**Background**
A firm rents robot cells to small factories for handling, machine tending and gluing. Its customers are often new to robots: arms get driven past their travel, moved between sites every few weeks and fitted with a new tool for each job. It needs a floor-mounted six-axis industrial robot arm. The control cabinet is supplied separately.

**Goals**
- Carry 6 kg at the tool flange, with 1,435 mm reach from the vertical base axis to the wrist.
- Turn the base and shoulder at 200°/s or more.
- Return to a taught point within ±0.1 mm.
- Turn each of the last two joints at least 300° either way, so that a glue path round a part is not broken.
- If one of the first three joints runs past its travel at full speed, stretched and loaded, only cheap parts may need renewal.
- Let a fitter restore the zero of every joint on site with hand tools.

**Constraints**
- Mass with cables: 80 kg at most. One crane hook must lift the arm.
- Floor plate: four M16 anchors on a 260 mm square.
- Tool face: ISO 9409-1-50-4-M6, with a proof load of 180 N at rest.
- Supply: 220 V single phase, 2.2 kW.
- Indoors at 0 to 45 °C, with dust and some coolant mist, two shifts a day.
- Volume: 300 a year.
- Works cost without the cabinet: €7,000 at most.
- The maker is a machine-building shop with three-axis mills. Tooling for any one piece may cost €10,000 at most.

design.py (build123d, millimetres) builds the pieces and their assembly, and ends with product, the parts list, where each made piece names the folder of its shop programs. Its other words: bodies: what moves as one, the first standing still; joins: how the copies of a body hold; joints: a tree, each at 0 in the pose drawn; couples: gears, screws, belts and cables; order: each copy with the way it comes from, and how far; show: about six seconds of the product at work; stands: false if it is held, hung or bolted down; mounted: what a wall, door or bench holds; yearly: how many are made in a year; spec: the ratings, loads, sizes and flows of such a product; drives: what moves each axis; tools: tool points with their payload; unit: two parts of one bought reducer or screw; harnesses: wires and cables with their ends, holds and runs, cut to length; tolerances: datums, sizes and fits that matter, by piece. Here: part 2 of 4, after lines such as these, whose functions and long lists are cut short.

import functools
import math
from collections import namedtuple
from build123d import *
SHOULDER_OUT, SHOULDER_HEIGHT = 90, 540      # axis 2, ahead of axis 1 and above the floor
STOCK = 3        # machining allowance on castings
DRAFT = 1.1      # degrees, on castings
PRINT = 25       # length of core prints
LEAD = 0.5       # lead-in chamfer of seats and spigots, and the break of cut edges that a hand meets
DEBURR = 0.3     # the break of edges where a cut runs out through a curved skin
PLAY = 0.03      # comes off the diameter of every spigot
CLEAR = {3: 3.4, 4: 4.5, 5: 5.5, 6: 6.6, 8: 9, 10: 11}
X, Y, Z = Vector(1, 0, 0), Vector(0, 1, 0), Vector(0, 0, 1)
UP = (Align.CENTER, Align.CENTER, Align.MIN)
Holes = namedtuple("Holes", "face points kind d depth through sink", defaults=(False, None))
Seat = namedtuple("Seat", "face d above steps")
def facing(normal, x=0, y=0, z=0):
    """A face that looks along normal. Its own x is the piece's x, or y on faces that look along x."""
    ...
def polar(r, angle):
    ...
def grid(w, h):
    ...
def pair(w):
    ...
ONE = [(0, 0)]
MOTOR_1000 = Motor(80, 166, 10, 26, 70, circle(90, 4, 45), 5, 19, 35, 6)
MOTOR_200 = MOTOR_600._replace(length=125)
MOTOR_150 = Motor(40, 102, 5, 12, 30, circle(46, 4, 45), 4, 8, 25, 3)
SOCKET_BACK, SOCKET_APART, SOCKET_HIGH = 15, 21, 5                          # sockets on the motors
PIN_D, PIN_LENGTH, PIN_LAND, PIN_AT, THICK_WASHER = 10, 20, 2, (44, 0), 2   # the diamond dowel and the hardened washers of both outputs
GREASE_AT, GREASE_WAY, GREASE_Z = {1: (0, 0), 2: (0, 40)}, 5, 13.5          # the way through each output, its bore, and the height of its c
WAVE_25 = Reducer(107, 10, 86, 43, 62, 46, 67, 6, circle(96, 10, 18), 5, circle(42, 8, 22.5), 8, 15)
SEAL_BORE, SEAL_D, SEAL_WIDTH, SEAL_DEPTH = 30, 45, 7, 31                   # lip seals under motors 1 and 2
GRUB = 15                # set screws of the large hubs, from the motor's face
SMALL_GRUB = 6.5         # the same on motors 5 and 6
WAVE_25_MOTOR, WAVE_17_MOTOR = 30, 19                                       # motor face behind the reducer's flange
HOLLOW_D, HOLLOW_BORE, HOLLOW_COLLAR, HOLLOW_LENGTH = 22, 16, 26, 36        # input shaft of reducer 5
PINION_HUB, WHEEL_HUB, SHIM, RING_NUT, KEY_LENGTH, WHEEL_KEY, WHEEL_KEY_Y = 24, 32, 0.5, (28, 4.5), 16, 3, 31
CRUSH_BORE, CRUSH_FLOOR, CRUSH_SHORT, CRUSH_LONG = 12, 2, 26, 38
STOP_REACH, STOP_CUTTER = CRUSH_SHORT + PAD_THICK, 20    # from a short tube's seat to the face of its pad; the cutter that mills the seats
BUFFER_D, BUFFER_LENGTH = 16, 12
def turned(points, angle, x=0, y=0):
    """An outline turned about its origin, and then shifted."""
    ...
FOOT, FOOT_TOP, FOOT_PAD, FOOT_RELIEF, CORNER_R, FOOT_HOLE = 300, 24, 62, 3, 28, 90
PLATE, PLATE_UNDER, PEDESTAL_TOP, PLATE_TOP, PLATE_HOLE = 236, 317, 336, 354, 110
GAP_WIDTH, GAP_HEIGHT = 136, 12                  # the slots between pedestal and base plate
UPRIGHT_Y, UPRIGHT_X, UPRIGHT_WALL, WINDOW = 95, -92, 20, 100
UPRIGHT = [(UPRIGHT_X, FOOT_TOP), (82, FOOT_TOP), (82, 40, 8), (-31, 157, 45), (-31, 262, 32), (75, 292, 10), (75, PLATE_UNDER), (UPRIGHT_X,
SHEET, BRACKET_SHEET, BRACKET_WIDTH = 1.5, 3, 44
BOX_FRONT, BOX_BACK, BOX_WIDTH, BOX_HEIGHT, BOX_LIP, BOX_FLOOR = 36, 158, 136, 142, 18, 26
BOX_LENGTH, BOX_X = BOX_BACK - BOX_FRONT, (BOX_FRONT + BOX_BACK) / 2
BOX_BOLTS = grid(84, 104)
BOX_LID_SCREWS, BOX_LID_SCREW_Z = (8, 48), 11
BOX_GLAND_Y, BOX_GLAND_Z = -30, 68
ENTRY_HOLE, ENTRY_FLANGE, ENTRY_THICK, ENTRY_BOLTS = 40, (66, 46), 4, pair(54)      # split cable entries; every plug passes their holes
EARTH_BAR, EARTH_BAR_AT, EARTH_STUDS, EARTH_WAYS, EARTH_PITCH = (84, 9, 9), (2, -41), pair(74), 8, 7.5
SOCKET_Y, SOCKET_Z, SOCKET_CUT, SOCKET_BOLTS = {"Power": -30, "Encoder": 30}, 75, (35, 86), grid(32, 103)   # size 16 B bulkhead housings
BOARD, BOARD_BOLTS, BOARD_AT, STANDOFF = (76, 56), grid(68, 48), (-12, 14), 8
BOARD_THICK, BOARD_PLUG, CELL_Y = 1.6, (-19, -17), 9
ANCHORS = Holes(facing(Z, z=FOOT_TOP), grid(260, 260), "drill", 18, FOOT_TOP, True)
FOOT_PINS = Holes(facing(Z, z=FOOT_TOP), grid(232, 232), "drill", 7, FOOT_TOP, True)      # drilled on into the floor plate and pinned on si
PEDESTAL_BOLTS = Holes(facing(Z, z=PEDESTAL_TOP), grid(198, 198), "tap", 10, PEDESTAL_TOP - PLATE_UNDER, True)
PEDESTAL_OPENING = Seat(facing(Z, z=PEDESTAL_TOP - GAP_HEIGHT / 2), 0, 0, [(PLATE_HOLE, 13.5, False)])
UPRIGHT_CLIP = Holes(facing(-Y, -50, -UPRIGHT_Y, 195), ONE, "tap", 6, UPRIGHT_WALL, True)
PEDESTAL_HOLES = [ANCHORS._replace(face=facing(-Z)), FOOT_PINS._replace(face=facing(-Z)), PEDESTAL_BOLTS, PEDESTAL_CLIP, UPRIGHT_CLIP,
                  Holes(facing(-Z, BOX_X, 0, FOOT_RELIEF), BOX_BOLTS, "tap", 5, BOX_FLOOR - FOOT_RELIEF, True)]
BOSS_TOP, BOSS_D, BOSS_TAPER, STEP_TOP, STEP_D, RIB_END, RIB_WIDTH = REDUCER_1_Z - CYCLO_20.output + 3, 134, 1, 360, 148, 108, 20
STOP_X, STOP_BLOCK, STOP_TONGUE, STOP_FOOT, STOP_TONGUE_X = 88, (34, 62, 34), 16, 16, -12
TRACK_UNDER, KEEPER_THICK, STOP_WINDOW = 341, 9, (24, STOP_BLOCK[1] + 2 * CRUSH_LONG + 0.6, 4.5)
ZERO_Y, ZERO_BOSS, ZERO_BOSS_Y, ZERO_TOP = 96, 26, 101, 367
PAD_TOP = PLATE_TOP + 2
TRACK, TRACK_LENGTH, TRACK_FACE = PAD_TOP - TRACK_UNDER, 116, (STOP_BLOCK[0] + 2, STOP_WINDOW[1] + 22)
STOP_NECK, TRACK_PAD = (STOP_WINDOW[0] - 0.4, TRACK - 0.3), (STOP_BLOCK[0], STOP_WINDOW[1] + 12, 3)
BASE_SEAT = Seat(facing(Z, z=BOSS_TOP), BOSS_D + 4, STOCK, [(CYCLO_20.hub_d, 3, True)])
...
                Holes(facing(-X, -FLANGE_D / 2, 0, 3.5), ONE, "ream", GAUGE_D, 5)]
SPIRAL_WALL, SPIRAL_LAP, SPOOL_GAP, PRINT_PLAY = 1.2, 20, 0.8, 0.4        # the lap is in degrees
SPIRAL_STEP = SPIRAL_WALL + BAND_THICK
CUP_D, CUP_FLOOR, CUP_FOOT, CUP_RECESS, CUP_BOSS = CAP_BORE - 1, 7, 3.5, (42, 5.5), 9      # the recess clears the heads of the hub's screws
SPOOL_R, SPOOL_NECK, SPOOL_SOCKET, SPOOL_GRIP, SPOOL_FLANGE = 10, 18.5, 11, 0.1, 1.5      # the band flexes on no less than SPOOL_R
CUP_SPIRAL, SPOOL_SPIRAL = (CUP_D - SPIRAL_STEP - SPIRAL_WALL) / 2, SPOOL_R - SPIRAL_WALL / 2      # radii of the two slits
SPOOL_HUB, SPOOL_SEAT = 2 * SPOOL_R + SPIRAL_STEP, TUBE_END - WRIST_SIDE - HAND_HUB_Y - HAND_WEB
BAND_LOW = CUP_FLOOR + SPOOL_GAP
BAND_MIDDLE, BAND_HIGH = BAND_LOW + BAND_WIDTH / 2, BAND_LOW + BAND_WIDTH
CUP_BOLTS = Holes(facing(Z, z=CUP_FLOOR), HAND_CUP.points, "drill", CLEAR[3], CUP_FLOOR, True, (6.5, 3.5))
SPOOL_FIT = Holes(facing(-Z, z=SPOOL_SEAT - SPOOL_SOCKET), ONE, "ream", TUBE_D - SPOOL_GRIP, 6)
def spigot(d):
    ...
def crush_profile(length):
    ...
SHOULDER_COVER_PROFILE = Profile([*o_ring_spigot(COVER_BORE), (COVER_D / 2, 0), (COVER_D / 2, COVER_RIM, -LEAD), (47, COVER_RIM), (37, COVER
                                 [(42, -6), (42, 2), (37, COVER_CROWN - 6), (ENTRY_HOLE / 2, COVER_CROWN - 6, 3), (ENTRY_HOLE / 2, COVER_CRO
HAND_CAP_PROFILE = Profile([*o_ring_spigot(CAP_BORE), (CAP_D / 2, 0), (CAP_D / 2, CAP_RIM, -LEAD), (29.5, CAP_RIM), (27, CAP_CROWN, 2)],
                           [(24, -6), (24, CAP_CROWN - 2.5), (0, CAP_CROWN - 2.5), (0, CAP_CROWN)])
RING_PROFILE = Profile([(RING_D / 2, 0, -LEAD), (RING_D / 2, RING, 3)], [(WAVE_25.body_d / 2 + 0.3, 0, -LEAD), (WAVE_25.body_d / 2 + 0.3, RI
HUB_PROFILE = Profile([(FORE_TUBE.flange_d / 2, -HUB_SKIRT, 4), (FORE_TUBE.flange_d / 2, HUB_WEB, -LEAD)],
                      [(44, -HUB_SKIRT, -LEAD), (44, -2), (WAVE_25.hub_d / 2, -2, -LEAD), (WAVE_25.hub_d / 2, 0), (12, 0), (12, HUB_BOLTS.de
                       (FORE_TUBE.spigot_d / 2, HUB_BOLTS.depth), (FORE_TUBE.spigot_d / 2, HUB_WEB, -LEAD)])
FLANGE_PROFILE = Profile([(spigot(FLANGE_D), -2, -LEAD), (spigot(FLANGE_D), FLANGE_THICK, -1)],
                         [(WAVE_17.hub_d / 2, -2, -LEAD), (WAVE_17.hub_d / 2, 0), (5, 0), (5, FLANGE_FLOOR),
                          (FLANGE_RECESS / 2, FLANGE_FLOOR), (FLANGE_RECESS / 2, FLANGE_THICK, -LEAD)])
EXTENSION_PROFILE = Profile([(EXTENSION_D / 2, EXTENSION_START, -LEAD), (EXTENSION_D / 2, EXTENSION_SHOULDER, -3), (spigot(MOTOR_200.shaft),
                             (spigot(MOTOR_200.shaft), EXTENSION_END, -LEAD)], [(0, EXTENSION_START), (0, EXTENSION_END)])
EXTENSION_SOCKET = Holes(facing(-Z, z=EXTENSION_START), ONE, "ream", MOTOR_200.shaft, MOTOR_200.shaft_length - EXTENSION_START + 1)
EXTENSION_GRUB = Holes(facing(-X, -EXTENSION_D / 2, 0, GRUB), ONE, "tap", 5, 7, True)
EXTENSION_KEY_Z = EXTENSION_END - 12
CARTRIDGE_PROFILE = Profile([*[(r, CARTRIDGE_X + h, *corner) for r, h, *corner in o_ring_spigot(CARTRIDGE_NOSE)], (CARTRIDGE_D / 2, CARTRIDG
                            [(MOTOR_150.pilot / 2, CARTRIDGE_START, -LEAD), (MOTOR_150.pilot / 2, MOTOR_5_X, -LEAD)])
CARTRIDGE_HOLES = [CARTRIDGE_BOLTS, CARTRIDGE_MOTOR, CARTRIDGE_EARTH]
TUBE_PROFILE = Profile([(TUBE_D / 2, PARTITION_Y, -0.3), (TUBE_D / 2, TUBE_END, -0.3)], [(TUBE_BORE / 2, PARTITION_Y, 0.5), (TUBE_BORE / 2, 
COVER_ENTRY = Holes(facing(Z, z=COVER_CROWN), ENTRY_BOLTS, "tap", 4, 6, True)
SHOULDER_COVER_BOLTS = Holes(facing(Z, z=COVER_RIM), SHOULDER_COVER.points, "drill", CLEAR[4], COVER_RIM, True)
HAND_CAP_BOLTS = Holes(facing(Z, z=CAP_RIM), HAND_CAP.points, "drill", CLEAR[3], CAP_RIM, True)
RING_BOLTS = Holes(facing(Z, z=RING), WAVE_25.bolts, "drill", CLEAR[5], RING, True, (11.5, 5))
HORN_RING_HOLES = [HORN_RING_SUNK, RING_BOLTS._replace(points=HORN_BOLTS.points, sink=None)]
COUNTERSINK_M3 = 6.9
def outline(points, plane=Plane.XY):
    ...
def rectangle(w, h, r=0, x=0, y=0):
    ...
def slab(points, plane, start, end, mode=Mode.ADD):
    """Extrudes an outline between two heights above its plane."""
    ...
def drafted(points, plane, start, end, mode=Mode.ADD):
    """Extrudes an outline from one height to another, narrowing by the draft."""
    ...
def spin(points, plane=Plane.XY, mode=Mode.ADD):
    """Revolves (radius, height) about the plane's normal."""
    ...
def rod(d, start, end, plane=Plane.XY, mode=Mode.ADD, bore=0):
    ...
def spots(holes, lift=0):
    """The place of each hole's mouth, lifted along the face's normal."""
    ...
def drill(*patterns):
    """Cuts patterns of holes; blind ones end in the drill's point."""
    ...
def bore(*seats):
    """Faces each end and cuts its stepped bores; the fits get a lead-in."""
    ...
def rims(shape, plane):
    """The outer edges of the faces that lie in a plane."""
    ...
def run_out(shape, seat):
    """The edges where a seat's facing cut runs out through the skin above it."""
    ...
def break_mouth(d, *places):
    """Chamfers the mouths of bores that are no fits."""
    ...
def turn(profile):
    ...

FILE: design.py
def slot(length, width, x=0, y=0, upright=False):
    return rectangle(*((width, length) if upright else (length, width)), width / 2, x, y)


def keyway(motor, start, end):
    """The bore and keyway of a hub on a motor's shaft, with the key toward +x."""
    rod(motor.shaft, start, end, mode=Mode.SUBTRACT)
    slab(rectangle(motor.key, motor.key + PLAY, x=motor.shaft / 2), Plane.XY, start, end, Mode.SUBTRACT)


ALONG_X, ALONG_Y = facing(X), facing(Y)
SIDE = Plane.XZ          # outlines in x and z; heights above it run toward -y


def mill_seats(passes, way):
    """Cuts the seats of the crush tubes; the cutter comes from way."""
    for a, b in passes:
        slab(slot((b - a).length + STOP_CUTTER, STOP_CUTTER), Plane((a + b) / 2, x_dir=b - a, z_dir=way), 0, STOP_CUTTER, Mode.SUBTRACT)


# ---------------------------------------------------------------- base
def reliefs(width, floor, side, radius):
    """Two crossing recesses that leave a plate its corner pads; side is 1 on top and -1 beneath."""
    for plane in (Plane.XZ, Plane.YZ):
        slab([(-width / 2, floor, radius), (width / 2, floor, radius), (width / 2 + 1, floor + 12 * side), (-width / 2 - 1, floor + 12 * side)], plane, -FOOT, FOOT, Mode.SUBTRACT)


def pedestal_casting(stock=0):
    with BuildPart() as part:
        drafted(rectangle(FOOT, FOOT, CORNER_R), Plane.XY, FOOT_TOP, -stock)
        fillet(part.edges().group_by(Axis.Z)[-1], 2)
        drafted(rectangle(PLATE, PLATE, CORNER_R), Plane.XY, PLATE_UNDER, PEDESTAL_TOP + stock)
        if not stock:
            chamfer(rims(part, Plane.XY) + rims(part, PEDESTAL_BOLTS.face), LEAD)
        reliefs(FOOT - 2 * FOOT_PAD, FOOT_RELIEF, -1, 2)
        reliefs(GAP_WIDTH, PEDESTAL_TOP - GAP_HEIGHT / 2, 1, 5)
        with BuildPart(mode=Mode.PRIVATE) as upright:
            inner_x, inner_y = UPRIGHT_X + UPRIGHT_WALL, UPRIGHT_Y - UPRIGHT_WALL
            slab([(UPRIGHT_X, UPRIGHT_Y, 6), (UPRIGHT_X, WINDOW / 2, 5), (inner_x, WINDOW / 2, 5), (inner_x, inner_y, 10), (FOOT, inner_y), (FOOT, UPRIGHT_Y)],
                 Plane.XY, FOOT_TOP, PLATE_UNDER)
            slab([(-FOOT, FOOT_TOP), *UPRIGHT[1:-1], (-FOOT, PLATE_UNDER)], SIDE, -FOOT, 0, Mode.INTERSECT)
        add([upright.part, upright.part.mirror(Plane.XZ)])
        for level in (FOOT_TOP, PLATE_UNDER):
            roots = part.edges().filter_by(Plane.XY).filter_by_position(Axis.Z, level - 0.1, level + 0.1)
            fillet([e for e in roots if abs(e.center().Y) < UPRIGHT_Y + 1 and abs(e.center().X) < 100], 5)
        slab(rectangle(106, BOX_WIDTH - 8, 6, BOX_X - 3), Plane.XY, FOOT_TOP, BOX_FLOOR)      # pad of the connector box
        spin([(0, 0), (FOOT_HOLE / 2 + 1, 0), (FOOT_HOLE / 2, FOOT_TOP), (0, FOOT_TOP)], facing(Z, -15), Mode.SUBTRACT)
    return part.part


def make_pedestal():
    with BuildPart() as part:
        add(pedestal_casting())
        bore(PEDESTAL_OPENING)
        drill(*PEDESTAL_HOLES)
        for holes in (ANCHORS, PEDESTAL_HOLES[0], FOOT_PINS, UPRIGHT_CLIP):
            break_mouth(holes.d, *spots(holes))
    return part.part


def base_plate_casting(stock=0):
    with BuildPart() as part:
        for end in (PEDESTAL_TOP - stock, PLATE_TOP):
            drafted(rectangle(PLATE, PLATE, CORNER_R), Plane.XY, PEDESTAL_TOP + GAP_HEIGHT / 2, end)
        fillet(part.edges().group_by(Axis.Z)[-1], 2)
        if not stock:
            chamfer(part.edges().group_by(Axis.Z)[0], LEAD)
        reliefs(GAP_WIDTH, PEDESTAL_TOP + GAP_HEIGHT / 2, -1, 5)
        spin([(0, PLATE_TOP), (STEP_D / 2, PLATE_TOP), (STEP_D / 2 - 1, STEP_TOP, 2), (BOSS_D / 2, STEP_TOP, 2), (BOSS_D / 2 - BOSS_TAPER, BOSS_TOP + STOCK), (0, BOSS_TOP + STOCK)])
        for angle in range(0, 360, 45):
            if angle not in (0, 90):
                slab([(60, PLATE_TOP), (RIB_END + 12 * (angle % 90 > 0), PLATE_TOP), (RIB_END - 10, STEP_TOP - 1, 8), (60, STEP_TOP - 1)],
                     SIDE.rotated((0, 0, angle)), -RIB_WIDTH / 2, RIB_WIDTH / 2)
        drafted(rectangle(*TRACK_PAD, STOP_X), Plane.XY, PLATE_TOP, PAD_TOP + STOCK + 0.5)
        drafted(rectangle(STOP_BLOCK[0], TRACK_LENGTH, 10, STOP_X), Plane.XY, PEDESTAL_TOP + GAP_HEIGHT / 2, TRACK_UNDER - stock)
        drafted(rectangle(ZERO_BOSS, ZERO_BOSS, 3, 0, ZERO_BOSS_Y), Plane.XY, PLATE_TOP, ZERO_TOP)
    return part.part


def make_base_plate():
    with BuildPart() as part:
        add(base_plate_casting())
        bore(BASE_SEAT)
        slab(rectangle(*TRACK_FACE, STOP_CUTTER / 2, STOP_X), Plane.XY, PAD_TOP, BOSS_TOP, Mode.SUBTRACT)
        slab(rectangle(*STOP_WINDOW, STOP_X), Plane.XY, PEDESTAL_TOP, PAD_TOP, Mode.SUBTRACT)
        track = part.faces().filter_by(Plane.XY).filter_by_position(Axis.Z, PAD_TOP - 0.1, PAD_TOP + 0.1)[0]
        chamfer([*track.inner_wires()[0].edges(), track.edges().sort_by(Axis.X)[-1], max(rims(part, BASE_SEAT.face), key=lambda e: e.length)], LEAD)
        drill(*BASE_HOLES)
        break_mouth(BASE_BOLTS.sink[0], *spots(BASE_BOLTS))
    return part.part


def make_stop_block():
    with BuildPart() as part:
        slab(rectangle(*STOP_BLOCK[:2], 2), Plane.XY, 0, STOP_FOOT)
        slab(rectangle(STOP_BLOCK[0], STOP_TONGUE), Plane.XY, STOP_FOOT, STOP_BLOCK[2])
        slab(rectangle(STOP_TONGUE, STOP_TONGUE, x=STOP_TONGUE_X - STOP_TONGUE / 2), Plane.XY, STOP_FOOT, STOP_BLOCK[2], Mode.SUBTRACT)      # clears the screws of reducer 1
        slab(rectangle(STOP_NECK[0], STOP_BLOCK[1]), Plane.XY, -STOP_NECK[1], 0)
        drill(STOP_BOLTS, STOP_PADS[0], *STOP_TUBES, STOP_BRACKET)
    return part.part


def make_stop_keeper():
    with BuildPart() as part:
        slab(rectangle(*STOP_BLOCK[:2], 2), Plane.XY, 0, KEEPER_THICK)
        drill(KEEPER_BOLTS)
    return part.part


def make_short_crush_tube():
    with BuildPart() as part:
        turn(crush_profile(CRUSH_SHORT))
    return part.part


def make_long_crush_tube():
    with BuildPart() as part:
        turn(crush_profile(CRUSH_LONG))
    return part.part


def bracket_tab(b, along, above=0):
    """A point (x, z) on a cable bracket's sloping tab, counted from the corner of its upper face."""
    (du, dv), (nu, nv) = polar(along, -b.slope), polar(above, 90 - b.slope)
    return b.level + du + nu, b.above + dv + nv


def cable_bracket(b):
    t = BRACKET_SHEET
    with BuildPart() as part:
        slab([(0, -b.below), (0, b.above, 2 * t), (b.level, b.above, 2 * t), bracket_tab(b, b.tab), bracket_tab(b, b.tab, -t),
              (b.level - t * math.tan(math.radians(b.slope / 2)), b.above - t, t), (t, b.above - t, t), (t, -b.below)], SIDE, -b.width / 2, b.width / 2)
        drill(Holes(facing(X, t), STOP_BRACKET.points, "drill", CLEAR[5], t, True))
        (x, z), (nx, nz) = bracket_tab(b, b.tab - 10), polar(1, 90 - b.slope)
        for y, _ in pair(22):            # slots for the cable tie
            slab(slot(9, 4, y, upright=True), Plane((x, 0, z), x_dir=Y, z_dir=(nx, 0, nz)), -t - 1, 1, Mode.SUBTRACT)
    return part.part


def make_base_bracket():
    return cable_bracket(BASE_BRACKET)


def make_turret_bracket():
    return cable_bracket(TURRET_BRACKET)


def channel(width, floor, rim, t=SHEET):
    """The section of a sheet folded to a U."""
    inner = floor + math.copysign(t, rim - floor)
    w = width / 2
    return [(-w, rim), (-w, floor, 2 * t), (w, floor, 2 * t), (w, rim), (w - t, rim), (w - t, inner, t), (t - w, inner, t), (t - w, rim)]


BOX_INNER, BOX_WALL, BOX_LIP_LENGTH = BOX_WIDTH - 2 * SHEET, BOX_HEIGHT - SHEET - 0.5, BOX_LENGTH - 10
BOX_FRONT_WALL = 98              # a flap of the lid closes the rest
RELIEF, HOOD_RELIEF = (2 * t + 1.5 for t in (SHEET, HOOD_SHEET))         # bend reliefs at the corners of the boxes


def make_connector_box():
    with BuildPart() as part:
        slab(channel(BOX_LENGTH, 0, BOX_WALL), SIDE, 0.5 - BOX_INNER / 2, BOX_INNER / 2 - 0.5)
        slab(rectangle(2 * RELIEF, BOX_WIDTH, x=-BOX_LENGTH / 2), Plane.XY, BOX_FRONT_WALL, BOX_HEIGHT, Mode.SUBTRACT)
        for side in (-1, 1):
            slab(rectangle(2 * BOX_LENGTH, 2 * RELIEF, y=side * BOX_INNER / 2), Plane.XY, 0, RELIEF, Mode.SUBTRACT)
        slab(channel(BOX_INNER, 0, BOX_LIP), Plane.YZ, -BOX_LIP_LENGTH / 2, BOX_LIP_LENGTH / 2)
        for y in SOCKET_Y.values():
            back = facing(X, BOX_LENGTH / 2, y, SOCKET_Z)
            slab(rectangle(*SOCKET_CUT, 2), back, -SHEET, 0, Mode.SUBTRACT)
            drill(Holes(back, SOCKET_BOLTS, "drill", 5.4, SHEET, True))
        front = facing(-X, -BOX_LENGTH / 2, BOX_GLAND_Y, BOX_GLAND_Z)
        drill(Holes(facing(Z, z=SHEET), BOX_BOLTS, "drill", CLEAR[5], SHEET, True),
              Holes(facing(Z, *BOARD_AT, SHEET), BOARD_BOLTS, "drill", 4.2, SHEET, True),
              Holes(facing(Z, *EARTH_BAR_AT, SHEET), EARTH_STUDS, "drill", 4, SHEET, True),
              Holes(front, ONE, "drill", ENTRY_HOLE, SHEET, True), Holes(front, ENTRY_BOLTS, "drill", 5.4, SHEET, True),
              *[lid_screws(side, BOX_INNER)._replace(d=5.4) for side in (-1, 1)])
    return part.part


def lid_screws(side, width=BOX_WIDTH):
    return Holes(facing(Y * side, 0, side * width / 2, BOX_LID_SCREW_Z), [(x, 0) for x in BOX_LID_SCREWS], "drill", 5, SHEET, True)


def make_connector_lid():
    with BuildPart() as part:
        slab(channel(BOX_WIDTH, BOX_HEIGHT, 0), Plane.YZ, -BOX_LENGTH / 2, BOX_LENGTH / 2)
        front, top = -BOX_LENGTH / 2, BOX_HEIGHT
        slab(rectangle(2 * RELIEF, 2 * RELIEF, 0, front, top), SIDE, -BOX_WIDTH, BOX_WIDTH, Mode.SUBTRACT)
        slab([(front + 10, top), (front, top, 2 * SHEET), (front, BOX_FRONT_WALL + 0.5), (front + SHEET, BOX_FRONT_WALL + 0.5), (front + SHEET, top - SHEET, SHEET), (front + 10, top - SHEET)],
             SIDE, RELIEF - BOX_WIDTH / 2, BOX_WIDTH / 2 - RELIEF)
        drill(lid_screws(-1), lid_screws(1))
    return part.part


def make_battery_board():
    with BuildPart() as part:
        slab(rectangle(*BOARD), Plane.XY, 0, BOARD_THICK)
        drill(Holes(facing(Z, z=BOARD_THICK), BOARD_BOLTS, "drill", 3.2, BOARD_THICK, True),
              Holes(facing(Z, 0, CELL_Y, BOARD_THICK), grid(46.5, 12)[1::2], "drill", 2.65, BOARD_THICK, True))      # for the pegs of the cell's holder
    return part.part


# ---------------------------------------------------------------- turret
def wall_outline():
    """The turret's wall: the circle round axis 2 and its tangents down to the disc."""
    centre, quarter = Vector(-SHOULDER_OUT, SHOULDER_HEIGHT), (WALL_TOUCH[1] - WALL_TOUCH[0]) / 4
    tops = [centre + Vector(polar(WALL_R / math.cos(math.radians(quarter)), WALL_TOUCH[0] + k * quarter)) for k in (1, 3)]
    return [*WALL_FOOT, *[(p.X, p.Y, WALL_R) for p in tops]]


def turret_casting(stock=0):
    axis_2 = facing(Y, -SHOULDER_OUT, 0, SHOULDER_HEIGHT)
    with BuildPart() as part:
        spin([(0, DISC_UNDER - 1), (DISC_D / 2, DISC_UNDER - 1), (DISC_D / 2, DISC_TOP - 1, 8), (CROWN_D / 2, DISC_TOP + 1, 4),
              (CROWN_D / 2, CROWN_TOP - 1.3, 8), (0, CROWN_TOP + 2.6)])
        split(bisect_by=facing(-Y, y=REDUCER_2_Y - 1))
        for side in (1, -1):
            split(bisect_by=facing(Z.rotate(Axis.X, side * DRAFT), z=DISC_UNDER - 0.5))
        slab(LUG_1, Plane.XY, LUG_1_Z, DISC_UNDER + 2)
        slab(rectangle(BLOCK, BLOCK, BLOCK_R), Plane.XY, CROWN_TOP - 2, MOTOR_1_Z + stock)
        with BuildPart() as wall:
            drafted(wall_outline(), SIDE, -WALL_FRONT, 1 - REDUCER_2_Y)
            fillet(wall.faces().sort_by(Axis.Y)[0].edges(), 3)
        spin([(0, REDUCER_2_Y - 1), (WALL_R - 1, REDUCER_2_Y - 1), (WALL_R - 1.1, REDUCER_2_Y + STOCK), (0, REDUCER_2_Y + STOCK)], axis_2)
        with BuildPart():
            drafted(ABUTMENTS[0], SIDE, -WALL_FRONT - 3, -ABUTMENT_Y)
            drafted(wall_outline(), SIDE, -WALL_FRONT, -ABUTMENT_Y, Mode.INTERSECT)
        drafted(ABUTMENTS[1], SIDE, -WALL_FRONT - 3, -ABUTMENT_Y)
        with BuildPart():          # the wall's front flank runs out in a gusset onto the disc
            rim = offset(outline(wall_outline(), SIDE.offset(-WALL_FRONT - 4)), -0.3, mode=Mode.PRIVATE)
            extrude(rim - offset(rim, -GUSSET, mode=Mode.PRIVATE), 2 * WALL_FRONT, dir=-Y)
            slab([(WALL_FRONT + 5, DISC_UNDER), (WALL_FRONT + 5, 530), *GUSSET_SWEEP, (GUSSET_SWEEP[-1][0], DISC_UNDER)], Plane.YZ, -2 * SHOULDER_OUT, -60, Mode.INTERSECT)
        spin([(0, WALL_BOSS_Y), (WALL_BOSS_D / 2, WALL_BOSS_Y, 5), (WALL_BOSS_D / 2 + 1, WALL_FRONT), (0, WALL_FRONT)], axis_2)
        slab(rectangle(BLOCK, BLOCK, BLOCK_R), axis_2, MOTOR_2_Y - stock, WALL_FRONT)
        for x, foot in ((-100, 425), (-66, DISC_TOP - 8)):          # two ribs under motor 2
            slab([(WALL_FRONT + 5, foot), (30, foot + 18 * (x < -90), 4), (30, SHOULDER_HEIGHT - 38), (WALL_FRONT + 5, SHOULDER_HEIGHT - 38)], Plane.YZ, x - 5, x + 5)
        slab(rectangle(40 + stock, BRACKET_WIDTH, x=BRACKET_PAD_X - 20 + stock / 2), Plane.XY, *BRACKET_PAD_Z)
        drafted(rectangle(ZERO_1_EAR[0], ZERO_1_EAR[1] + 0.4, 3, 0, ZERO_1_Z + ZERO_1_EAR[1] / 2), SIDE, 8 - REDUCER_2_Y, -ABUTMENT_Y)
    return part.part

def make_turret():
    with BuildPart() as part:
        add(turret_casting())
        chamfer(rims(part, TURRET_MOTOR_2.face) + rims(part, TURRET_PAD.face), LEAD)
        bore(*TURRET_SEATS)
        drill(*TURRET_HOLES)
        length, width, depth, height = TURRET_MARK
        slab(slot(length, width, 0, height), SIDE, CROWN_D / 2 - depth, CROWN_D / 2 + 1, Mode.SUBTRACT)
        length, width, depth, height = ACCESS_MOUTH
        slab(slot(length, width, 0, height, True), SIDE, BLOCK / 2 - depth, BLOCK / 2 + 1, Mode.SUBTRACT)
        chamfer(part.edges(Select.LAST).group_by(Axis.Y)[0], LEAD)
        break_mouth(TURRET_EYE.d, *spots(TURRET_EYE, -LEAD))
        for holes in TURRET_OPEN:
            break_mouth(holes.d, *spots(holes))
        mill_seats(TURRET_PASSES, Y)
    return part.part


# ---------------------------------------------------------------- upper arm
def stop_lug(left, right, span, face):
    for end in (left, right):
        drafted(rectangle(30, span[1] - span[0], 2, face + 15, sum(span) / 2), ALONG_X, 0, end)


def shoulder_outside():
    with BuildPart() as part:
        spin([(0, SHOULDER_IN - STOCK), (SHOULDER_R, SHOULDER_IN - STOCK), (SHOULDER_R, 25, 70), (47, SHOULDER_DOME), (0, SHOULDER_DOME)], ALONG_Y)
        spin([(0, 0), (50, 0), (NECK_R, 30), (NECK_R, SHOULDER_NECK + STOCK), (0, SHOULDER_NECK + STOCK)])
        fillet(part.edges().filter_by(GeomType.BSPLINE), 15)
        stop_lug(-LUG_2_WIDTH / 2, LUG_2_WIDTH / 2, LUG_2_SPAN, LUG_2_FACE)
        x, z = ZERO_2_AT
        drafted(rectangle(SHOULDER_ZERO.depth + 2, ZERO_EAR + 2, 4, SHOULDER_ZERO.face.origin.Y + SHOULDER_ZERO.depth / 2, z), ALONG_X, 5, x + ZERO_EAR / 2)
    return part.part


def shoulder_core():
    web, mouth = SHOULDER_HUB_Y + SHOULDER_WEB + STOCK, COVER_BORE / 2 - STOCK
    with BuildPart() as part:
        spin([(0, SHOULDER_IN - PRINT), (64, SHOULDER_IN - PRINT), (64, SHOULDER_HUB_Y - 5, 4), (18, SHOULDER_HUB_Y - STOCK), (18, web - 1), (72, web + 2, 8), (72, 9, 30),
              (56, 29, 8), (mouth, 31), (mouth, NECK_R + PRINT), (0, NECK_R + PRINT)], ALONG_Y)
        loft([Face(Wire.make_circle(30, facing(Z, 0, 6, 45))), Face(Wire.make_circle(NECK_CORE, facing(Z, z=92)))])
        rod(2 * NECK_CORE, 92, SHOULDER_NECK + PRINT)
    return part.part


def make_shoulder_housing():
    with BuildPart() as part:
        add(shoulder_outside())
        add(shoulder_core(), mode=Mode.SUBTRACT)
        bore(*SHOULDER_SEATS)
        drill(*SHOULDER_HOLES)
        width, length, depth, height = ZERO_SLOT
        slab(slot(length, width, 0, height, True), SIDE, -LUG_2_FACE - depth, -LUG_2_FACE, Mode.SUBTRACT)
    return part.part


def make_shoulder_cover():
    with BuildPart() as part:
        turn(SHOULDER_COVER_PROFILE)
        drill(SHOULDER_COVER_BOLTS, COVER_ENTRY)
    return part.part


def bulge(end_r, belly_r, half, beyond):
    """Half the section of a barrel: an arc between two ends, which run on straight."""
    with BuildSketch(Plane.XZ, mode=Mode.PRIVATE) as section:
        with BuildLine():
            ThreePointArc((end_r, -half), (belly_r, 0), (end_r, half))
            Polyline((end_r, half), (end_r, beyond), (0, beyond), (0, -beyond), (end_r, -beyond), (end_r, -half))
        make_face()
    return section.sketch


def tube_outside(t, stock=0):
    end, half = t.length / 2, t.length / 2 - t.flange
    with BuildPart() as part:
        revolve(bulge(t.end_r, t.belly_r, half, end), Axis.Z)
        # Each flute follows a flatter arc than the skin, and runs out where the two cross.
        tip = t.belly_r - (t.belly_r - t.end_r) * (t.flute_length / 2 / half) ** 2
        sag = t.belly_r - t.flute_depth - tip
        sweep_r = (t.flute_length / 2) ** 2 / (2 * sag) + sag / 2
        about = Axis((t.belly_r - t.flute_depth - sweep_r, 0, 0), Y)
        angle = math.degrees((t.flute_length / 2 + 20) / sweep_r)
        flute = Solid.revolve(Face(Wire.make_circle(t.flute_r, facing(Z, t.belly_r - t.flute_depth + t.flute_r))).rotate(about, -angle), 2 * angle, about)
        with PolarLocations(0, t.flutes, 180 / t.flutes):
            add(flute, mode=Mode.SUBTRACT)
        for way in (Z, -Z):
            nose = [(t.spigot_d / 2 + stock, end + stock), (t.spigot_d / 2 + stock, end + SPIGOT + stock)] if stock else [(spigot(t.spigot_d), end), (spigot(t.spigot_d), end + SPIGOT, -LEAD)]
            rim = [(t.flange_d / 2, half - stock / 2), (t.flange_d / 2, end + stock)] if stock else [(t.flange_d / 2, half, -LEAD), (t.flange_d / 2, end, -LEAD)]
            spin([(0, half - 9), (t.end_r - 1, half - 9), (t.end_r + COLLAR, half - 5), (t.end_r + COLLAR, half - stock / 2), *rim, *nose, (0, end + SPIGOT + stock)], facing(way))
        if t is FORE_TUBE:
            spin([(0, 0), (19.5, 0), (36.5, -16), (0, -16)], FORE_GLAND.face)
    return part.part


def tube_core(t):
    with BuildPart() as part:
        revolve(bulge(t.end_bore, t.belly_bore, t.length / 2 - t.flange, t.length / 2 + 2 * PRINT), Axis.Z)
    return part.part


def tube_holes(t):
    ends = [facing(Z * way, z=way * t.length / 2) for way in (1, -1)]
    return [holes for end in ends for holes in (Holes(end, t.bolts, "drill", CLEAR[t.screw], t.flange, True), Holes(end, [t.dowel], "drill", DOWEL_D + 0.2, t.flange, True))]


def make_upper_arm_tube():
    with BuildPart() as part:
        add(tube_outside(UPPER_TUBE))
        add(tube_core(UPPER_TUBE), mode=Mode.SUBTRACT)
        drill(*tube_holes(UPPER_TUBE))
    return part.part


def elbow_outside(stock=0):
    inner = ELBOW_SEATS[0].face.origin.Y - STOCK

    def section(share):
        """From the barrel's section on the axis (0) to the round neck (1)."""
        ease = share * share * (3 - 2 * share)
        w, y0, y1, r0, r1 = (a + (b - a) * ease for a, b in ((ELBOW_R, NECK_R), (inner, -NECK_R), (ELBOW_OUT, NECK_R), (8, ELBOW_NECK_CORNER), (28, ELBOW_NECK_CORNER)))
        return outline([(w, y0, r0), (w, y1, r1), (-w, y1, r1), (-w, y0, r0)], Plane.XY.offset(-share * ELBOW_BLEND))

    with BuildPart() as part:
        revolve(outline([(0, inner), (ELBOW_R, inner, 8), (ELBOW_R, ELBOW_OUT, 28), (0, ELBOW_OUT)]), Axis((0, 0, 0), -Y), 180)
        loft([section(k / 8) for k in range(9)])
        extrude(section(1), ELBOW_NECK + STOCK - ELBOW_BLEND, dir=-Z)
        for lug in (LUG_3, LUG_3_NOSE):
            stop_lug(*lug, LUG_3_FACE)
        drafted(rectangle(*ELBOW_BOSS), ELBOW_ENTRY.face, -ELBOW_BOSS_ROOT, stock)
    return part.part


def elbow_cores():
    with BuildPart() as barrel:
        spin([(0, -NECK_R - STOCK), (50, -NECK_R - STOCK), (50, REDUCER_3_Y - STOCK, 3), (22, REDUCER_3_Y - STOCK), (22, MOTOR_3_Y + STOCK),
              (MOTOR_POCKET / 2 - STOCK, MOTOR_3_Y + STOCK, 3), (MOTOR_POCKET / 2 - STOCK, NECK_R + STOCK), (0, NECK_R + STOCK)], ALONG_Y)
    with BuildPart() as neck:
        spin([(0, -ELBOW_NECK - 1.5 * PRINT), (NECK_CORE, -ELBOW_NECK - 1.5 * PRINT), (NECK_CORE, -95), (NECK_R - 7, -94, 5), (NECK_R - 7, -72, 5),
              (26, -68, 8), (18, -55, 6), (0, -55)])
    return [barrel.part, neck.part]


def make_elbow_housing():
    with BuildPart() as part:
        add(elbow_outside())
        add(elbow_cores(), mode=Mode.SUBTRACT)
        bore(*ELBOW_SEATS, ELBOW_ENTRY)
        chamfer(rims(part, ELBOW_SEATS[2].face) + rims(part, ELBOW_ENTRY.face), LEAD)
        for seat in (ELBOW_SEATS[0], ELBOW_ENTRY):
            break_mouth(seat.steps[0][0], seat.face.location)
        mill_seats(ELBOW_PASSES, -Y)
        drill(*ELBOW_HOLES)
        break_mouth(ELBOW_EYE.d, EYE_SEAT.face.location)
        chamfer(run_out(part, ELBOW_SEATS[0]) + run_out(part, EYE_SEAT), DEBURR)      # the rim of the motor's pocket is broken as much, and is drawn sharp
    return part.part


def make_reducer_ring():
    with BuildPart() as part:
        turn(RING_PROFILE)
        drill(RING_BOLTS)
    return part.part


# ---------------------------------------------------------------- forearm
def drive_outside(stock=0):
    front = DRIVE_SEATS[1].face.origin.X - STOCK
    with BuildPart() as part:
        spin([(0, front), (DRIVE_R, front), (DRIVE_R, MOTOR_4_X + STOCK, 12), (0, MOTOR_4_X + STOCK)], ALONG_X)
        rod(2 * DRIVE_BOSS_R, 0, DRIVE_SEATS[0].face.origin.Y + STOCK, ALONG_Y)
        tip = -DOG_R - 12
        with BuildPart():
            for end in (EAR_ROOT, -EAR_ROOT):
                drafted(rectangle(3 * DOG_R, EAR_THICK + 1, y=EAR_FACE - EAR_THICK / 2), Plane.XY, 0, end)
            slab([(-20, -EAR_ROOT / 2), (-20, EAR_ROOT / 2), (tip - 2, DOG_WIDTH / 2 + 3, 6), (tip - 2, -DOG_WIDTH / 2 - 3, 6)], SIDE, -DOG_Y, 0, Mode.INTERSECT)
        for end, _ in pair(DOG_WIDTH):          # the dog, with its rib back to the boss
            drafted([(-30, EAR_FACE - 2), (-30, DOG_Y - 5), (-60, DOG_Y - 5), (-75, DOG_Y), (tip, DOG_Y, 2), (tip, EAR_FACE - 2)], Plane.XY, 0, end)
        drafted(rectangle(ZERO_EAR + 3, EAR_THICK + 3, 4, ZERO_3_AT[0], EAR_FACE - EAR_THICK / 2), Plane.XY, 0, ZERO_3_AT[1] - ZERO_EAR / 2)
        slab(rectangle(54, 34, -4, HOOD_SCREW_X), Plane.XY, -HOOD_PAD - stock, HOOD_PAD + stock)
    return part.part


def drive_core():
    web = DRIVE_SPOTS.face.origin.Y
    with BuildPart() as part:
        spin([(0, REDUCER_4_X - 15 - PRINT), (50, REDUCER_4_X - 15 - PRINT), (50, REDUCER_4_X - STOCK, 3), (30.5, REDUCER_4_X - STOCK), (30.5, -24), (51, -24, 6), (51, 25, 6),
              (22, 25), (22, MOTOR_4_X + PRINT), (0, MOTOR_4_X + PRINT)], ALONG_X)
        spin([(0, -DRIVE_R - PRINT), (DRIVE_WINDOW / 2, -DRIVE_R - PRINT), (DRIVE_WINDOW / 2, web - 0.4), (0, web + 1)], ALONG_Y)
    return part.part


def make_drive_housing():
    with BuildPart() as part:
        add(drive_outside())
        add(drive_core(), mode=Mode.SUBTRACT)
        bore(*DRIVE_SEATS)
        drill(*DRIVE_HOLES)
    return part.part


def make_extension_shaft():
    with BuildPart() as part:
        turn(EXTENSION_PROFILE)
        drill(EXTENSION_SOCKET, EXTENSION_GRUB)
        slab(slot(2 * MOTOR_200.shaft_length, MOTOR_200.key + PLAY, upright=True), Plane.YZ, 4, EXTENSION_D, Mode.SUBTRACT)      # takes the motor's key
        slab(slot(KEY_LENGTH, MOTOR_200.key, 0, EXTENSION_KEY_Z, True), Plane.YZ, 4, EXTENSION_D, Mode.SUBTRACT)
    return part.part


HOOD_RIM = HOOD_WIDTH / 2 - HOOD_SHEET            # the side plate lies on the rim of the folded box
HOOD_END = HOOD_HEIGHT - 2 * HOOD_SHEET - 1       # width of the end flap


def make_motor_box():
    with BuildPart() as part:
        slab(channel(HOOD_HEIGHT, -HOOD_WIDTH / 2, HOOD_RIM, HOOD_SHEET), Plane.ZY, -HOOD_BACK, -HOOD_FRONT)
        slab(rectangle(2 * HOOD_RELIEF, 2 * HOOD_RELIEF, 0, HOOD_BACK, -HOOD_WIDTH / 2), Plane.XY, -HOOD_HEIGHT, HOOD_HEIGHT, Mode.SUBTRACT)
        side, back = -HOOD_WIDTH / 2, HOOD_BACK
        slab([(back - 10, side), (back, side, 2 * HOOD_SHEET), (back, HOOD_RIM), (back - HOOD_SHEET, HOOD_RIM), (back - HOOD_SHEET, side + HOOD_SHEET, HOOD_SHEET), (back - 10, side + HOOD_SHEET)],
             Plane.XY, HOOD_RELIEF - HOOD_HEIGHT / 2, HOOD_HEIGHT / 2 - HOOD_RELIEF)
        slab([(back, side + HOOD_RELIEF), (back, HOOD_RIM), (back - HOOD_SHEET, HOOD_RIM), (back - HOOD_SHEET, side + HOOD_RELIEF)], Plane.XY, -HOOD_END / 2, HOOD_END / 2)
        for holes in (DRIVE_TOP, DRIVE_BOTTOM):
            for at in holes.points:
                slab(slot(9, CLEAR[4], *at), holes.face, 0, HOOD_SHEET, Mode.SUBTRACT)
        for z, _ in pair(22):
            slab(slot(15, 5, HOOD_VENT_X, z, True), SIDE, HOOD_WIDTH / 2 - HOOD_SHEET, HOOD_WIDTH / 2, Mode.SUBTRACT)
    return part.part


def window_edge(inset=0):
    """The edge of the side plate's window and of the cable's slot, from the front round to the front."""
    (notch, end), (width, far) = HOOD_NOTCH, HOOD_SLOT
    upper = [(end - inset, notch / 2 - inset, 14 - inset), (end - inset, width / 2 - inset, 10 + inset), (far - inset, width / 2 - inset, 14 - inset)]
    return upper + [(x, -z, r) for x, z, r in upper[::-1]]


def box_side_outline():
    h, notch = HOOD_HEIGHT / 2, HOOD_NOTCH[0]
    return [(HOOD_FRONT, -h), (HOOD_BACK, -h), (HOOD_BACK, h), (HOOD_FRONT, h), (HOOD_FRONT, notch / 2, 3), *window_edge(), (HOOD_FRONT, -notch / 2, 3)]


def box_side_slots():
    return [turned(rectangle(8, 3, 1, y=v), HOOD_TIE_LEAN, *HOOD_TIE) for v, _ in pair(16)]


def make_edging():
    """Rubber channel on the edges that the cable passes."""
    def band(*insets):
        near, far = ([(DRIVE_BOSS_R, HOOD_NOTCH[0] / 2 - inset), *window_edge(inset), (DRIVE_BOSS_R, inset - HOOD_NOTCH[0] / 2)] for inset in insets)
        return near + far[::-1]

    depth, wall = EDGING
    with BuildPart() as part:
        slab(band(wall, -depth), Plane.XY, -wall, HOOD_SHEET + wall)
        slab(band(0, -depth - 1), Plane.XY, 0, HOOD_SHEET, Mode.SUBTRACT)
    return part.part


def make_motor_box_side():
    with BuildPart() as part:
        slab(box_side_outline(), Plane.XY, 0, HOOD_SHEET)
        for points in box_side_slots():
            slab(points, Plane.XY, 0, HOOD_SHEET, Mode.SUBTRACT)
    return part.part


def make_forearm_hub():
    with BuildPart() as part:
        turn(HUB_PROFILE)
        drill(*HUB_HOLES)
    return part.part


def horn_outlines():
    """The foot and the wall of the stop horn; each end of the wall lies flat on the stop collar."""
    def shape(inner, outer):
        (x, y), (u, v) = inner, outer
        r = math.hypot(x, y)
        half = [inner, outer, (u - HORN_OUT + v, HORN_OUT, 10)]
        return [(0, r * r / y, r), *half, *[(-x, *rest) for x, *rest in half[::-1]]]

    foot = [polar(r, 90 - HORN_FOOT_ANGLE) for r in (WAVE_25.body_d / 2 + 0.3, HORN_OUT)]
    wall = turned([(math.sqrt(r * r - BUFFER_D ** 2 / 4), BUFFER_D / 2) for r in (HORN_IN, HORN_OUT)], 90 - HORN_ANGLE)
    return shape(*foot), shape(*wall)


def make_horn_ring():
    with BuildPart() as part:
        turn(RING_PROFILE)
        drill(*HORN_RING_HOLES)
    return part.part


def make_stop_horn():
    with BuildPart() as part:
        for points, height in zip(horn_outlines(), (HORN_FOOT, HORN_HEIGHT)):
            slab(points, Plane.XY, 0, height)
        drill(HORN_BOLTS, HORN_ZERO)
    return part.part


def make_forearm_tube():
    with BuildPart() as part:
        add(tube_outside(FORE_TUBE))
        add(tube_core(FORE_TUBE), mode=Mode.SUBTRACT)
        drill(*tube_holes(FORE_TUBE), FORE_GLAND)
    return part.part


# ---------------------------------------------------------------- wrist
def wrist_outside():
    with BuildPart() as part:
        rod(FORE_TUBE.flange_d, 0, WRIST_COLLAR + STOCK, ALONG_X)
        spin([(0, 0), (BARREL_R + 4, 0), (BARREL_R + 4, BARREL_END - 14, 6), (BARREL_R, BARREL_END - 9), (BARREL_R, BARREL_END + STOCK), (0, BARREL_END + STOCK)], ALONG_Y)
        spin([(0, -WRIST_R + 4), (WRIST_R, -WRIST_R + 4, WRIST_R - 8), (WRIST_R, 2 * WRIST_R), (0, 2 * WRIST_R)], facing(SLANT))
        split(bisect_by=facing(-SLANT, *SLANT * (WRIST_FACE + STOCK)))
    return part.part


def wrist_cores():
    with BuildPart() as dry:
        spin([(0, -WRIST_ROOM + 1), (WRIST_ROOM, -WRIST_ROOM + 1, WRIST_ROOM - 1), (WRIST_ROOM, WRIST_FACE + STOCK), (0, WRIST_FACE + STOCK)], facing(SLANT))
        for along, start in ((ALONG_X, PARTITION_X), (ALONG_Y, PARTITION_Y)):
            spin([(0, start), (30, start, 20 - start), (30, DRY_ROOM), (WRIST_R, DRY_ROOM - 1), (WRIST_R, WRIST_R), (0, WRIST_R)], along, Mode.SUBTRACT)
        rod(2 * WRIST_ROOM, WRIST_FACE + STOCK, WRIST_FACE + 2 * PRINT, facing(SLANT))
    with BuildPart() as gears:
        spin([(0, 18), (22, 18, 8), (22, CARTRIDGE_X + STOCK), (34.5, CARTRIDGE_X + STOCK, 3), (34.5, 45), (46, 46, 4), (46, 65, 4), (34.5, 66),
              (34.5, WRIST_COLLAR + PRINT), (0, WRIST_COLLAR + PRINT)], ALONG_X)
        spin([(0, 18), (21, 18, 8), (21, REDUCER_5_Y + STOCK), (37, REDUCER_5_Y + STOCK, 3), (37, BARREL_END + PRINT), (0, BARREL_END + PRINT)], ALONG_Y)
    return [dry.part, *gears.solids()]


def make_wrist_housing():
    with BuildPart() as part:
        add(wrist_outside())
        add(wrist_cores(), mode=Mode.SUBTRACT)
        bore(*WRIST_SEATS)
        drill(*WRIST_HOLES)
        slab(slot(*WIRE_SLOT, *WIRE_WAY), ALONG_X, PARTITION_X, CARTRIDGE_X + 0.5, Mode.SUBTRACT)
    return part.part


def make_wrist_cover():
    with BuildPart() as part:
        Cylinder(WRIST_R, WRIST_COVER, align=UP)
        with Locations(*[(x, y, WRIST_COVER) for x, y in WRIST_LID.points]):
            CounterSinkHole(CLEAR[3] / 2, COUNTERSINK_M3 / 2, counter_sink_angle=90)
    return part.part


def make_wrist_gasket():
    with BuildPart() as part:
        rod(2 * WRIST_R, 0, GASKET, bore=2 * WRIST_ROOM)
        drill(Holes(facing(Z, z=GASKET), WRIST_LID.points, "drill", CLEAR[3], GASKET, True))
    return part.part


def make_pinion_cartridge():
    with BuildPart() as part:
        turn(CARTRIDGE_PROFILE)
        rod(MOTOR_5_SEAL_D, MOTOR_5_X - FACE_DEPTH, MOTOR_5_X, mode=Mode.SUBTRACT, bore=MOTOR_5_SEAL_D - 2 * FACE_GROOVE)
        drill(*CARTRIDGE_HOLES)
        length, width = WIRE_SLOT
        slab(rectangle(length, 2 * width, width / 2, WIRE_WAY[0], WIRE_WAY[1] + width / 2 - 1), Plane.XY, CARTRIDGE_X, MOTOR_5_X, Mode.SUBTRACT)      # way for the hand's leads
    return part.part


def make_wire_tube():
    with BuildPart() as part:
        turn(TUBE_PROFILE)
        slab(rectangle(TUBE_NOTCH, TUBE_NOTCH, x=TUBE_BORE / 2), Plane.XY, TUBE_END - TUBE_NOTCH, TUBE_END, Mode.SUBTRACT)
    return part.part


def spiral_wall(r, start, end):
    """One turn, anticlockwise and outward; its slit lies on the radius r, and opens outward at +x."""
    half, side, lap = SPIRAL_STEP / 2, SPIRAL_WALL / 2, SPIRAL_LAP
    middle = [((0, 0), r - half, -lap, 0), ((-half, 0), r, 0, 180), ((0, 0), r + half, 180, 360)]        # arcs as centre, radius, first and last angle
    faces = [(centre, radius + out, first, last) for centre, radius, first, last in middle for out in (-side, side)]
    tips = [(polar(r - half, -lap), side, 180 - lap, 360 - lap), ((r + half, 0), side, 0, 180)]
    edges = [Edge.make_three_point_arc(*[Vector(*centre, start) + Vector(polar(radius, angle)) for angle in (first, (first + last) / 2, last)]) for centre, radius, first, last in faces + tips]
    extrude(Face(Wire(edges)), end - start, dir=Z)


def make_lead_cup():
    foot, hole, (recess, depth) = (CUP_SEAT - PRINT_PLAY) / 2, SPOOL_HUB / 2 + SPOOL_GAP, CUP_RECESS
    with BuildPart() as part:
        spin([(recess / 2, 0), (foot, 0, -LEAD), (foot, CUP_FOOT), (CUP_D / 2, CUP_FOOT), (CUP_D / 2, CUP_FLOOR), (hole, CUP_FLOOR, LEAD), (hole, depth), (recess / 2, depth)])
        for at in spots(CUP_BOLTS):
            rod(CUP_BOSS, -CUP_FLOOR, 0, Plane(at))
        drill(CUP_BOLTS)
        spiral_wall(CUP_SPIRAL, CUP_FLOOR, BAND_HIGH)
    return part.part


def make_lead_spool():
    """Its flange closes the cup; the band is slid down into the slit through a cut in the flange."""
    low, fit_r, top = SPOOL_FIT.face.origin.Z, SPOOL_FIT.d / 2, BAND_HIGH + SPOOL_GAP + SPOOL_FLANGE
    free_r, mouth_r = (TUBE_D + PRINT_PLAY) / 2, SPOOL_HUB / 2 - SPIRAL_WALL
    with BuildPart() as part:
        spin([(fit_r, low, -LEAD), (SPOOL_NECK / 2, low, -LEAD), (SPOOL_NECK / 2, SPOOL_SEAT - 2), (SPOOL_HUB / 2, SPOOL_SEAT), (SPOOL_HUB / 2, BAND_LOW), (TUBE_BORE / 2, BAND_LOW, 1),
              (TUBE_BORE / 2, SPOOL_SEAT), (free_r, SPOOL_SEAT), (free_r, low + SPOOL_FIT.depth), (fit_r, low + SPOOL_FIT.depth)])
        slab(rectangle(2, TUBE_NOTCH - PRINT_PLAY, x=TUBE_BORE / 2 + 1), Plane.XY, SPOOL_SEAT - TUBE_NOTCH + LEAD, SPOOL_SEAT)      # key
        rod(CUP_D, top - SPOOL_FLANGE, top, bore=2 * mouth_r)
        slab(rectangle(2, CUP_D, 0, mouth_r - 1, CUP_D / 2), Plane.XY, top - SPOOL_FLANGE, top, Mode.SUBTRACT)
        spiral_wall(SPOOL_SPIRAL, BAND_LOW, top)
    return part.part


def hand_section(inset, y, bottom):
    """The round-topped outline of the hand housing at y, with draft on its bottom."""
    r = HAND_R - inset
    return outline([(-r, bottom), (0, bottom - 1), (r, bottom), (r, HAND_RISE + r, r), (-r, HAND_RISE + r, r)], SIDE.offset(-y))

def hand_outside(stock=0):
    half, bottom = HAND_THICK / 2, HAND_BOTTOM - STOCK
    with BuildPart() as part:
        loft([hand_section(inset, y, bottom) for inset, y in ((HAND_CHAMFER, -half), (0, HAND_CHAMFER - half), (0, half - HAND_CHAMFER), (HAND_CHAMFER, half))], ruled=True)
        fillet([e for e in part.edges().filter_by(Plane.XZ) if abs(abs(e.center().Y) - half + HAND_CHAMFER) < 0.1 and e.center().Z > bottom + 1], HAND_BLEND)
        spin([(0, HAND_BOSS_Y - STOCK), (HAND_BOSS_R, HAND_BOSS_Y - STOCK), (HAND_BOSS_R + 0.3, -half - 1), (HAND_BOSS_R + 1.8, -half), (0, -half)], ALONG_Y)
        if stock:
            spin([(0, half), (CAP_D / 2, half), (CAP_D / 2 - 0.5, half + stock), (0, half + stock)], ALONG_Y)
    return part.part


def hand_core():
    half, bottom = HAND_THICK / 2 - HAND_WALL, HAND_BOTTOM + 13
    with BuildPart() as part:
        loft([hand_section(HAND_WALL + inset, y, bottom) for inset, y in ((8, -half), (0, 8 - half), (0, half - 8), (6, half - 5))], ruled=True)
        rod(HAND_MOUTH - 2 * STOCK, HAND_BOTTOM - PRINT, bottom)
        spin([(0, HAND_HUB_Y + HAND_WEB + 2), (CUP_ROOM / 2, HAND_HUB_Y + HAND_WEB + 2, 3), (CUP_ROOM / 2 + 1, -half), (CAP_BORE / 2 - STOCK, 0), (CAP_BORE / 2 - STOCK - 1, half + PRINT), (0, half + PRINT)], ALONG_Y)
    return part.part


def make_hand_housing():
    with BuildPart() as part:
        add(hand_outside())
        add(hand_core(), mode=Mode.SUBTRACT)
        bore(*HAND_SEATS)
        drill(*HAND_HOLES)
    return part.part


def make_motor_plate():
    with BuildPart() as part:
        slab(MOTOR_PLATE, Plane.XY, REDUCER_6_Z, HAND_BOTTOM)
        spin([(0, HAND_BOTTOM), (spigot(HAND_MOUTH), HAND_BOTTOM), (spigot(HAND_MOUTH), MOTOR_6_Z, -LEAD), (0, MOTOR_6_Z)])
        bore(*MOTOR_PLATE_SEATS)
        drill(*MOTOR_PLATE_HOLES)
    return part.part


def make_tool_flange():
    with BuildPart() as part:
        turn(FLANGE_PROFILE)
        drill(*FLANGE_HOLES)
    return part.part


def make_hand_cap():
    with BuildPart() as part:
        turn(HAND_CAP_PROFILE)
        drill(HAND_CAP_BOLTS)
    return part.part


# ---------------------------------------------------------------- bought motors (face at z = 0, shaft toward +z, sockets toward +y)
def motor_sockets(m):
    """The mouths of the power and the encoder socket, the sizes of their bodies, and the way that their plugs come out."""
    half = m.frame / 2
    if m is MOTOR_150:
        return [(x, half + 4.5, 44 - m.length) for x, _ in pair(12)], [(12, 9)] * 2, -Z
    if m is MOTOR_200:
        return [(x, half + 12, 2 * SOCKET_BACK - m.length) for x, _ in pair(SOCKET_APART)], [(21, 24), (17, 24)], Z
    return [(x, half + SOCKET_HIGH, SOCKET_BACK - m.length) for x, _ in pair(SOCKET_APART)], [(21, 21), (17, 17)], Y


def make_motor(m):
    half, notch = m.frame / 2, m.notch
    quarter = [(half, notch, -1.5), (notch, notch, 3), (notch, half, -1.5)]
    fluted = [(*Vector(x, y).rotate(Axis.Z, a),)[:2] + (r,) for a in range(0, 360, 90) for x, y, r in quarter]
    with BuildPart() as part:
        slab(rectangle(m.frame, m.frame, -m.frame / 20), Plane.XY, -m.flange, 0)
        slab(fluted, Plane.XY, -m.length, -m.flange)
        for seam in (0.2, 0.58, 0.82):          # between end shield, stator, brake and encoder cap
            for a in range(0, 360, 90):
                slab(rectangle(m.frame, 1, y=half), Plane.XY.rotated((0, 0, a)), -round(seam * m.length), 0.6 - round(seam * m.length), Mode.SUBTRACT)
        spin([(0, 0), (spigot(m.pilot), 0), (spigot(m.pilot), 2.5, -LEAD), (0, 2.5)])
        mouths, bodies, out = motor_sockets(m)
        for mouth, body in zip(mouths, bodies):
            slab(rectangle(*body), facing(out, *mouth), -SOCKET_HIGH - 2 if out == Y else -body[1], 0)
        if m.frame > MOTOR_150.frame:          # sunk screws of the encoder cap, and two small holes in each side but that of the sockets
            drill(Holes(facing(-Z, z=-m.length), grid(2 * notch - 10, m.frame - 12), "drill", 2.5, 3, False, (6, 1)),
                  *[Holes(facing(X * side, side * half, 0, -m.length / 2.2), pair(2 * notch - 9), "drill", 3, 3) for side in (1, -1)],
                  Holes(facing(-Y, 0, -half, -m.length / 2.2), pair(2 * notch - 9), "drill", 3, 3))
        rod(m.shaft + 0.1, -round(m.length * 0.8), 2.5, mode=Mode.SUBTRACT)
        rod(m.frame / 2 + 1, -round(m.length * 0.55) - 0.1, 0.1 - round(m.length * 0.2), mode=Mode.SUBTRACT)
        drill(Holes(Plane.XY, m.bolts, "drill", CLEAR[m.screw], m.flange, True))
    return part.part


SHAFT_END = Holes(facing(Z, z=MOTOR_150.shaft_length), ONE, "tap", 3, 7)


def make_rotor(m):
    with BuildPart() as part:
        spin([(0, 1 - round(m.length * 0.8)), (spigot(m.shaft), 1 - round(m.length * 0.8)), (spigot(m.shaft), m.shaft_length, -LEAD), (0, m.shaft_length)])
        rod(m.frame / 2, -round(m.length * 0.55), -round(m.length * 0.2))
        slab(slot(m.shaft_length - 10, m.key, 0, m.shaft_length / 2 + 3, True), Plane.YZ, 0, m.shaft / 2 + 0.4 * m.key)      # key to DIN 6885
        if m is MOTOR_150:
            drill(SHAFT_END)
    return part.part


# ---------------------------------------------------------------- bought reducers
def flange_holes(r):
    return Holes(facing(Z, z=r.flange), r.bolts, "drill", CLEAR[r.screw], r.flange, True)


def output_holes(r):
    return Holes(facing(Z, z=r.output), r.out_bolts, "tap", r.out_screw, r.out_depth, True)


MAIN_WIDTH, MAIN_Z, CASE_RING_Z = 12, (-16, 17), -8      # main bearings and O-ring of the cycloidal reducers


def main_radii(r):
    """The bore of the main bearings, their shoulder and their outside."""
    return r.body_d / 2 - 17, r.body_d / 2 - 10, r.body_d / 2 - 6


def make_cycloid_case(r):
    body, (inner, shoulder, outer) = spigot(r.body_d), main_radii(r)
    with BuildPart() as part:
        spin([(outer, -r.pilot), (body, -r.pilot, -1), (body, 0), (r.flange_d / 2, 0, -LEAD), (r.flange_d / 2, r.flange, -LEAD), (body, r.flange), (body, r.body, -1),
              (r.hub_d / 2 + 0.1, r.body), (r.hub_d / 2 + 0.1, MAIN_Z[1] + MAIN_WIDTH), (outer, MAIN_Z[1] + MAIN_WIDTH), (outer, MAIN_Z[1]), (shoulder, MAIN_Z[1]),
              (shoulder, MAIN_Z[0] + MAIN_WIDTH), (outer, MAIN_Z[0] + MAIN_WIDTH)])
        rod(r.flange_d, CASE_RING_Z - 1.35, CASE_RING_Z + 1.35, mode=Mode.SUBTRACT, bore=r.pilot_d - 3.2)
        drill(flange_holes(r))
    return part.part


def make_cycloid_bearing(r):
    inner, _, outer = main_radii(r)
    with BuildPart() as part:
        spin(rectangle(outer - inner, MAIN_WIDTH, -LEAD, (outer + inner) / 2, MAIN_WIDTH / 2))
    return part.part


def make_cycloid_carrier(r, grease_at):
    inner, shoulder, _ = main_radii(r)
    journal, low, high = inner - 0.03, MAIN_Z[0] + MAIN_WIDTH + 0.1, MAIN_Z[1] - 0.1
    with BuildPart() as part:
        spin([(9.05, -r.pilot), (journal, -r.pilot), (journal, low), (shoulder - 0.5, low), (shoulder - 0.5, high), (journal, high), (journal, high + MAIN_WIDTH + 0.2),
              (spigot(r.hub_d), high + MAIN_WIDTH + 0.2), (spigot(r.hub_d), r.output, -LEAD), (0, r.output), (0, 4), (9.05, 4)])
        drill(output_holes(r), Holes(facing(Z, z=r.output), [PIN_AT], "ream", PIN_D, PIN_LENGTH / 2, True))
        drill(Holes(facing(Z, z=r.output), [grease_at], "drill", GREASE_WAY, r.output - GREASE_Z + 3),
              Holes(facing(Y, 0, shoulder, GREASE_Z), ONE, "drill", GREASE_WAY - 0.5, shoulder - grease_at[1]))
    return part.part


def pinion_grub(reach):
    return Holes(facing(-X, -SEAL_BORE / 2, 0, GRUB - reach), ONE, "tap", 5, 6, True)


def make_cycloid_pinion(reach):
    """The input gear, for a motor whose face lies reach behind the reducer's flange."""
    with BuildPart() as part:
        spin([(0, 6 - reach), (SEAL_BORE / 2, 6 - reach, -1.5), (SEAL_BORE / 2, -19, -2), (9, -19), (9, 2, -LEAD), (0, 2)])
        keyway(MOTOR_1000, -reach, MOTOR_1000.shaft_length + 2 - reach)
        drill(pinion_grub(reach))
    return part.part


def cup_r(r):
    return round(r.body_d * 0.36)


def make_circular_spline(r, hub):
    with BuildPart() as part:
        spin([(hub / 2 + 0.03, -r.pilot), (spigot(r.pilot_d), -r.pilot, -LEAD), (spigot(r.pilot_d), 0), (r.flange_d / 2, 0, -LEAD), (r.flange_d / 2, r.flange, -LEAD),
              (cup_r(r) + 0.1, r.flange), (cup_r(r) + 0.1, -0.1), (hub / 2 + 0.03, -0.1)])
        drill(flange_holes(r))
    return part.part


def race(r, gap):
    """The vee on which the crossed rollers run."""
    middle, at = r.body - 7, spigot(r.hub_d) + gap
    return [(at, middle - 7), (at, middle - 4), (at + 4, middle), (at, middle + 4)]


def make_cross_roller_ring(r, rim_screws=None):
    with BuildPart() as part:
        spin([(r.body_d / 2, r.body, -1), (r.body_d / 2, r.flange), (r.body_d / 2 - 4, r.flange), (r.body_d / 2 - 4, r.body - 14), *race(r, 0.04), (spigot(r.hub_d) + 0.04, r.body)])
        if rim_screws:
            drill(rim_screws)
            for at in spots(rim_screws, -rim_screws.depth):
                rod(3.8, -1, 2, Plane(at))
                slab(hexagon(1.5), Plane(at), 0.8, 2, Mode.SUBTRACT)
    return part.part


def make_flexspline(r, hollow=False):
    """The cup with its output flange; the hollow unit has a seat for the seal of the wire tube."""
    floor = r.body - 14
    with BuildPart() as part:
        spin([(0, floor - 1), (cup_r(r) - 1, floor - 1), (cup_r(r) - 1, 0.5), (cup_r(r), 0.5), (cup_r(r), floor - 0.5), *race(r, 0), (spigot(r.hub_d), r.output, -LEAD), (0, r.output)])
        if hollow:
            bore(Seat(facing(Z, z=r.output), 0, 0, [(*TUBE_SEAL, True), (HOLLOW_BORE, r.output, False)]))
        drill(output_holes(r))
    return part.part


WAVE_25_HUB, WAVE_17_HUB = 26, 18
WAVE_25_GRUB = Holes(facing(-X, -WAVE_25_HUB / 2, 0, GRUB - WAVE_25_MOTOR), ONE, "tap", 5, 6.5, True)
WAVE_17_GRUB = Holes(facing(-X, -WAVE_17_HUB / 2, 0, SMALL_GRUB - WAVE_17_MOTOR), ONE, "tap", 4, 5.5, True)
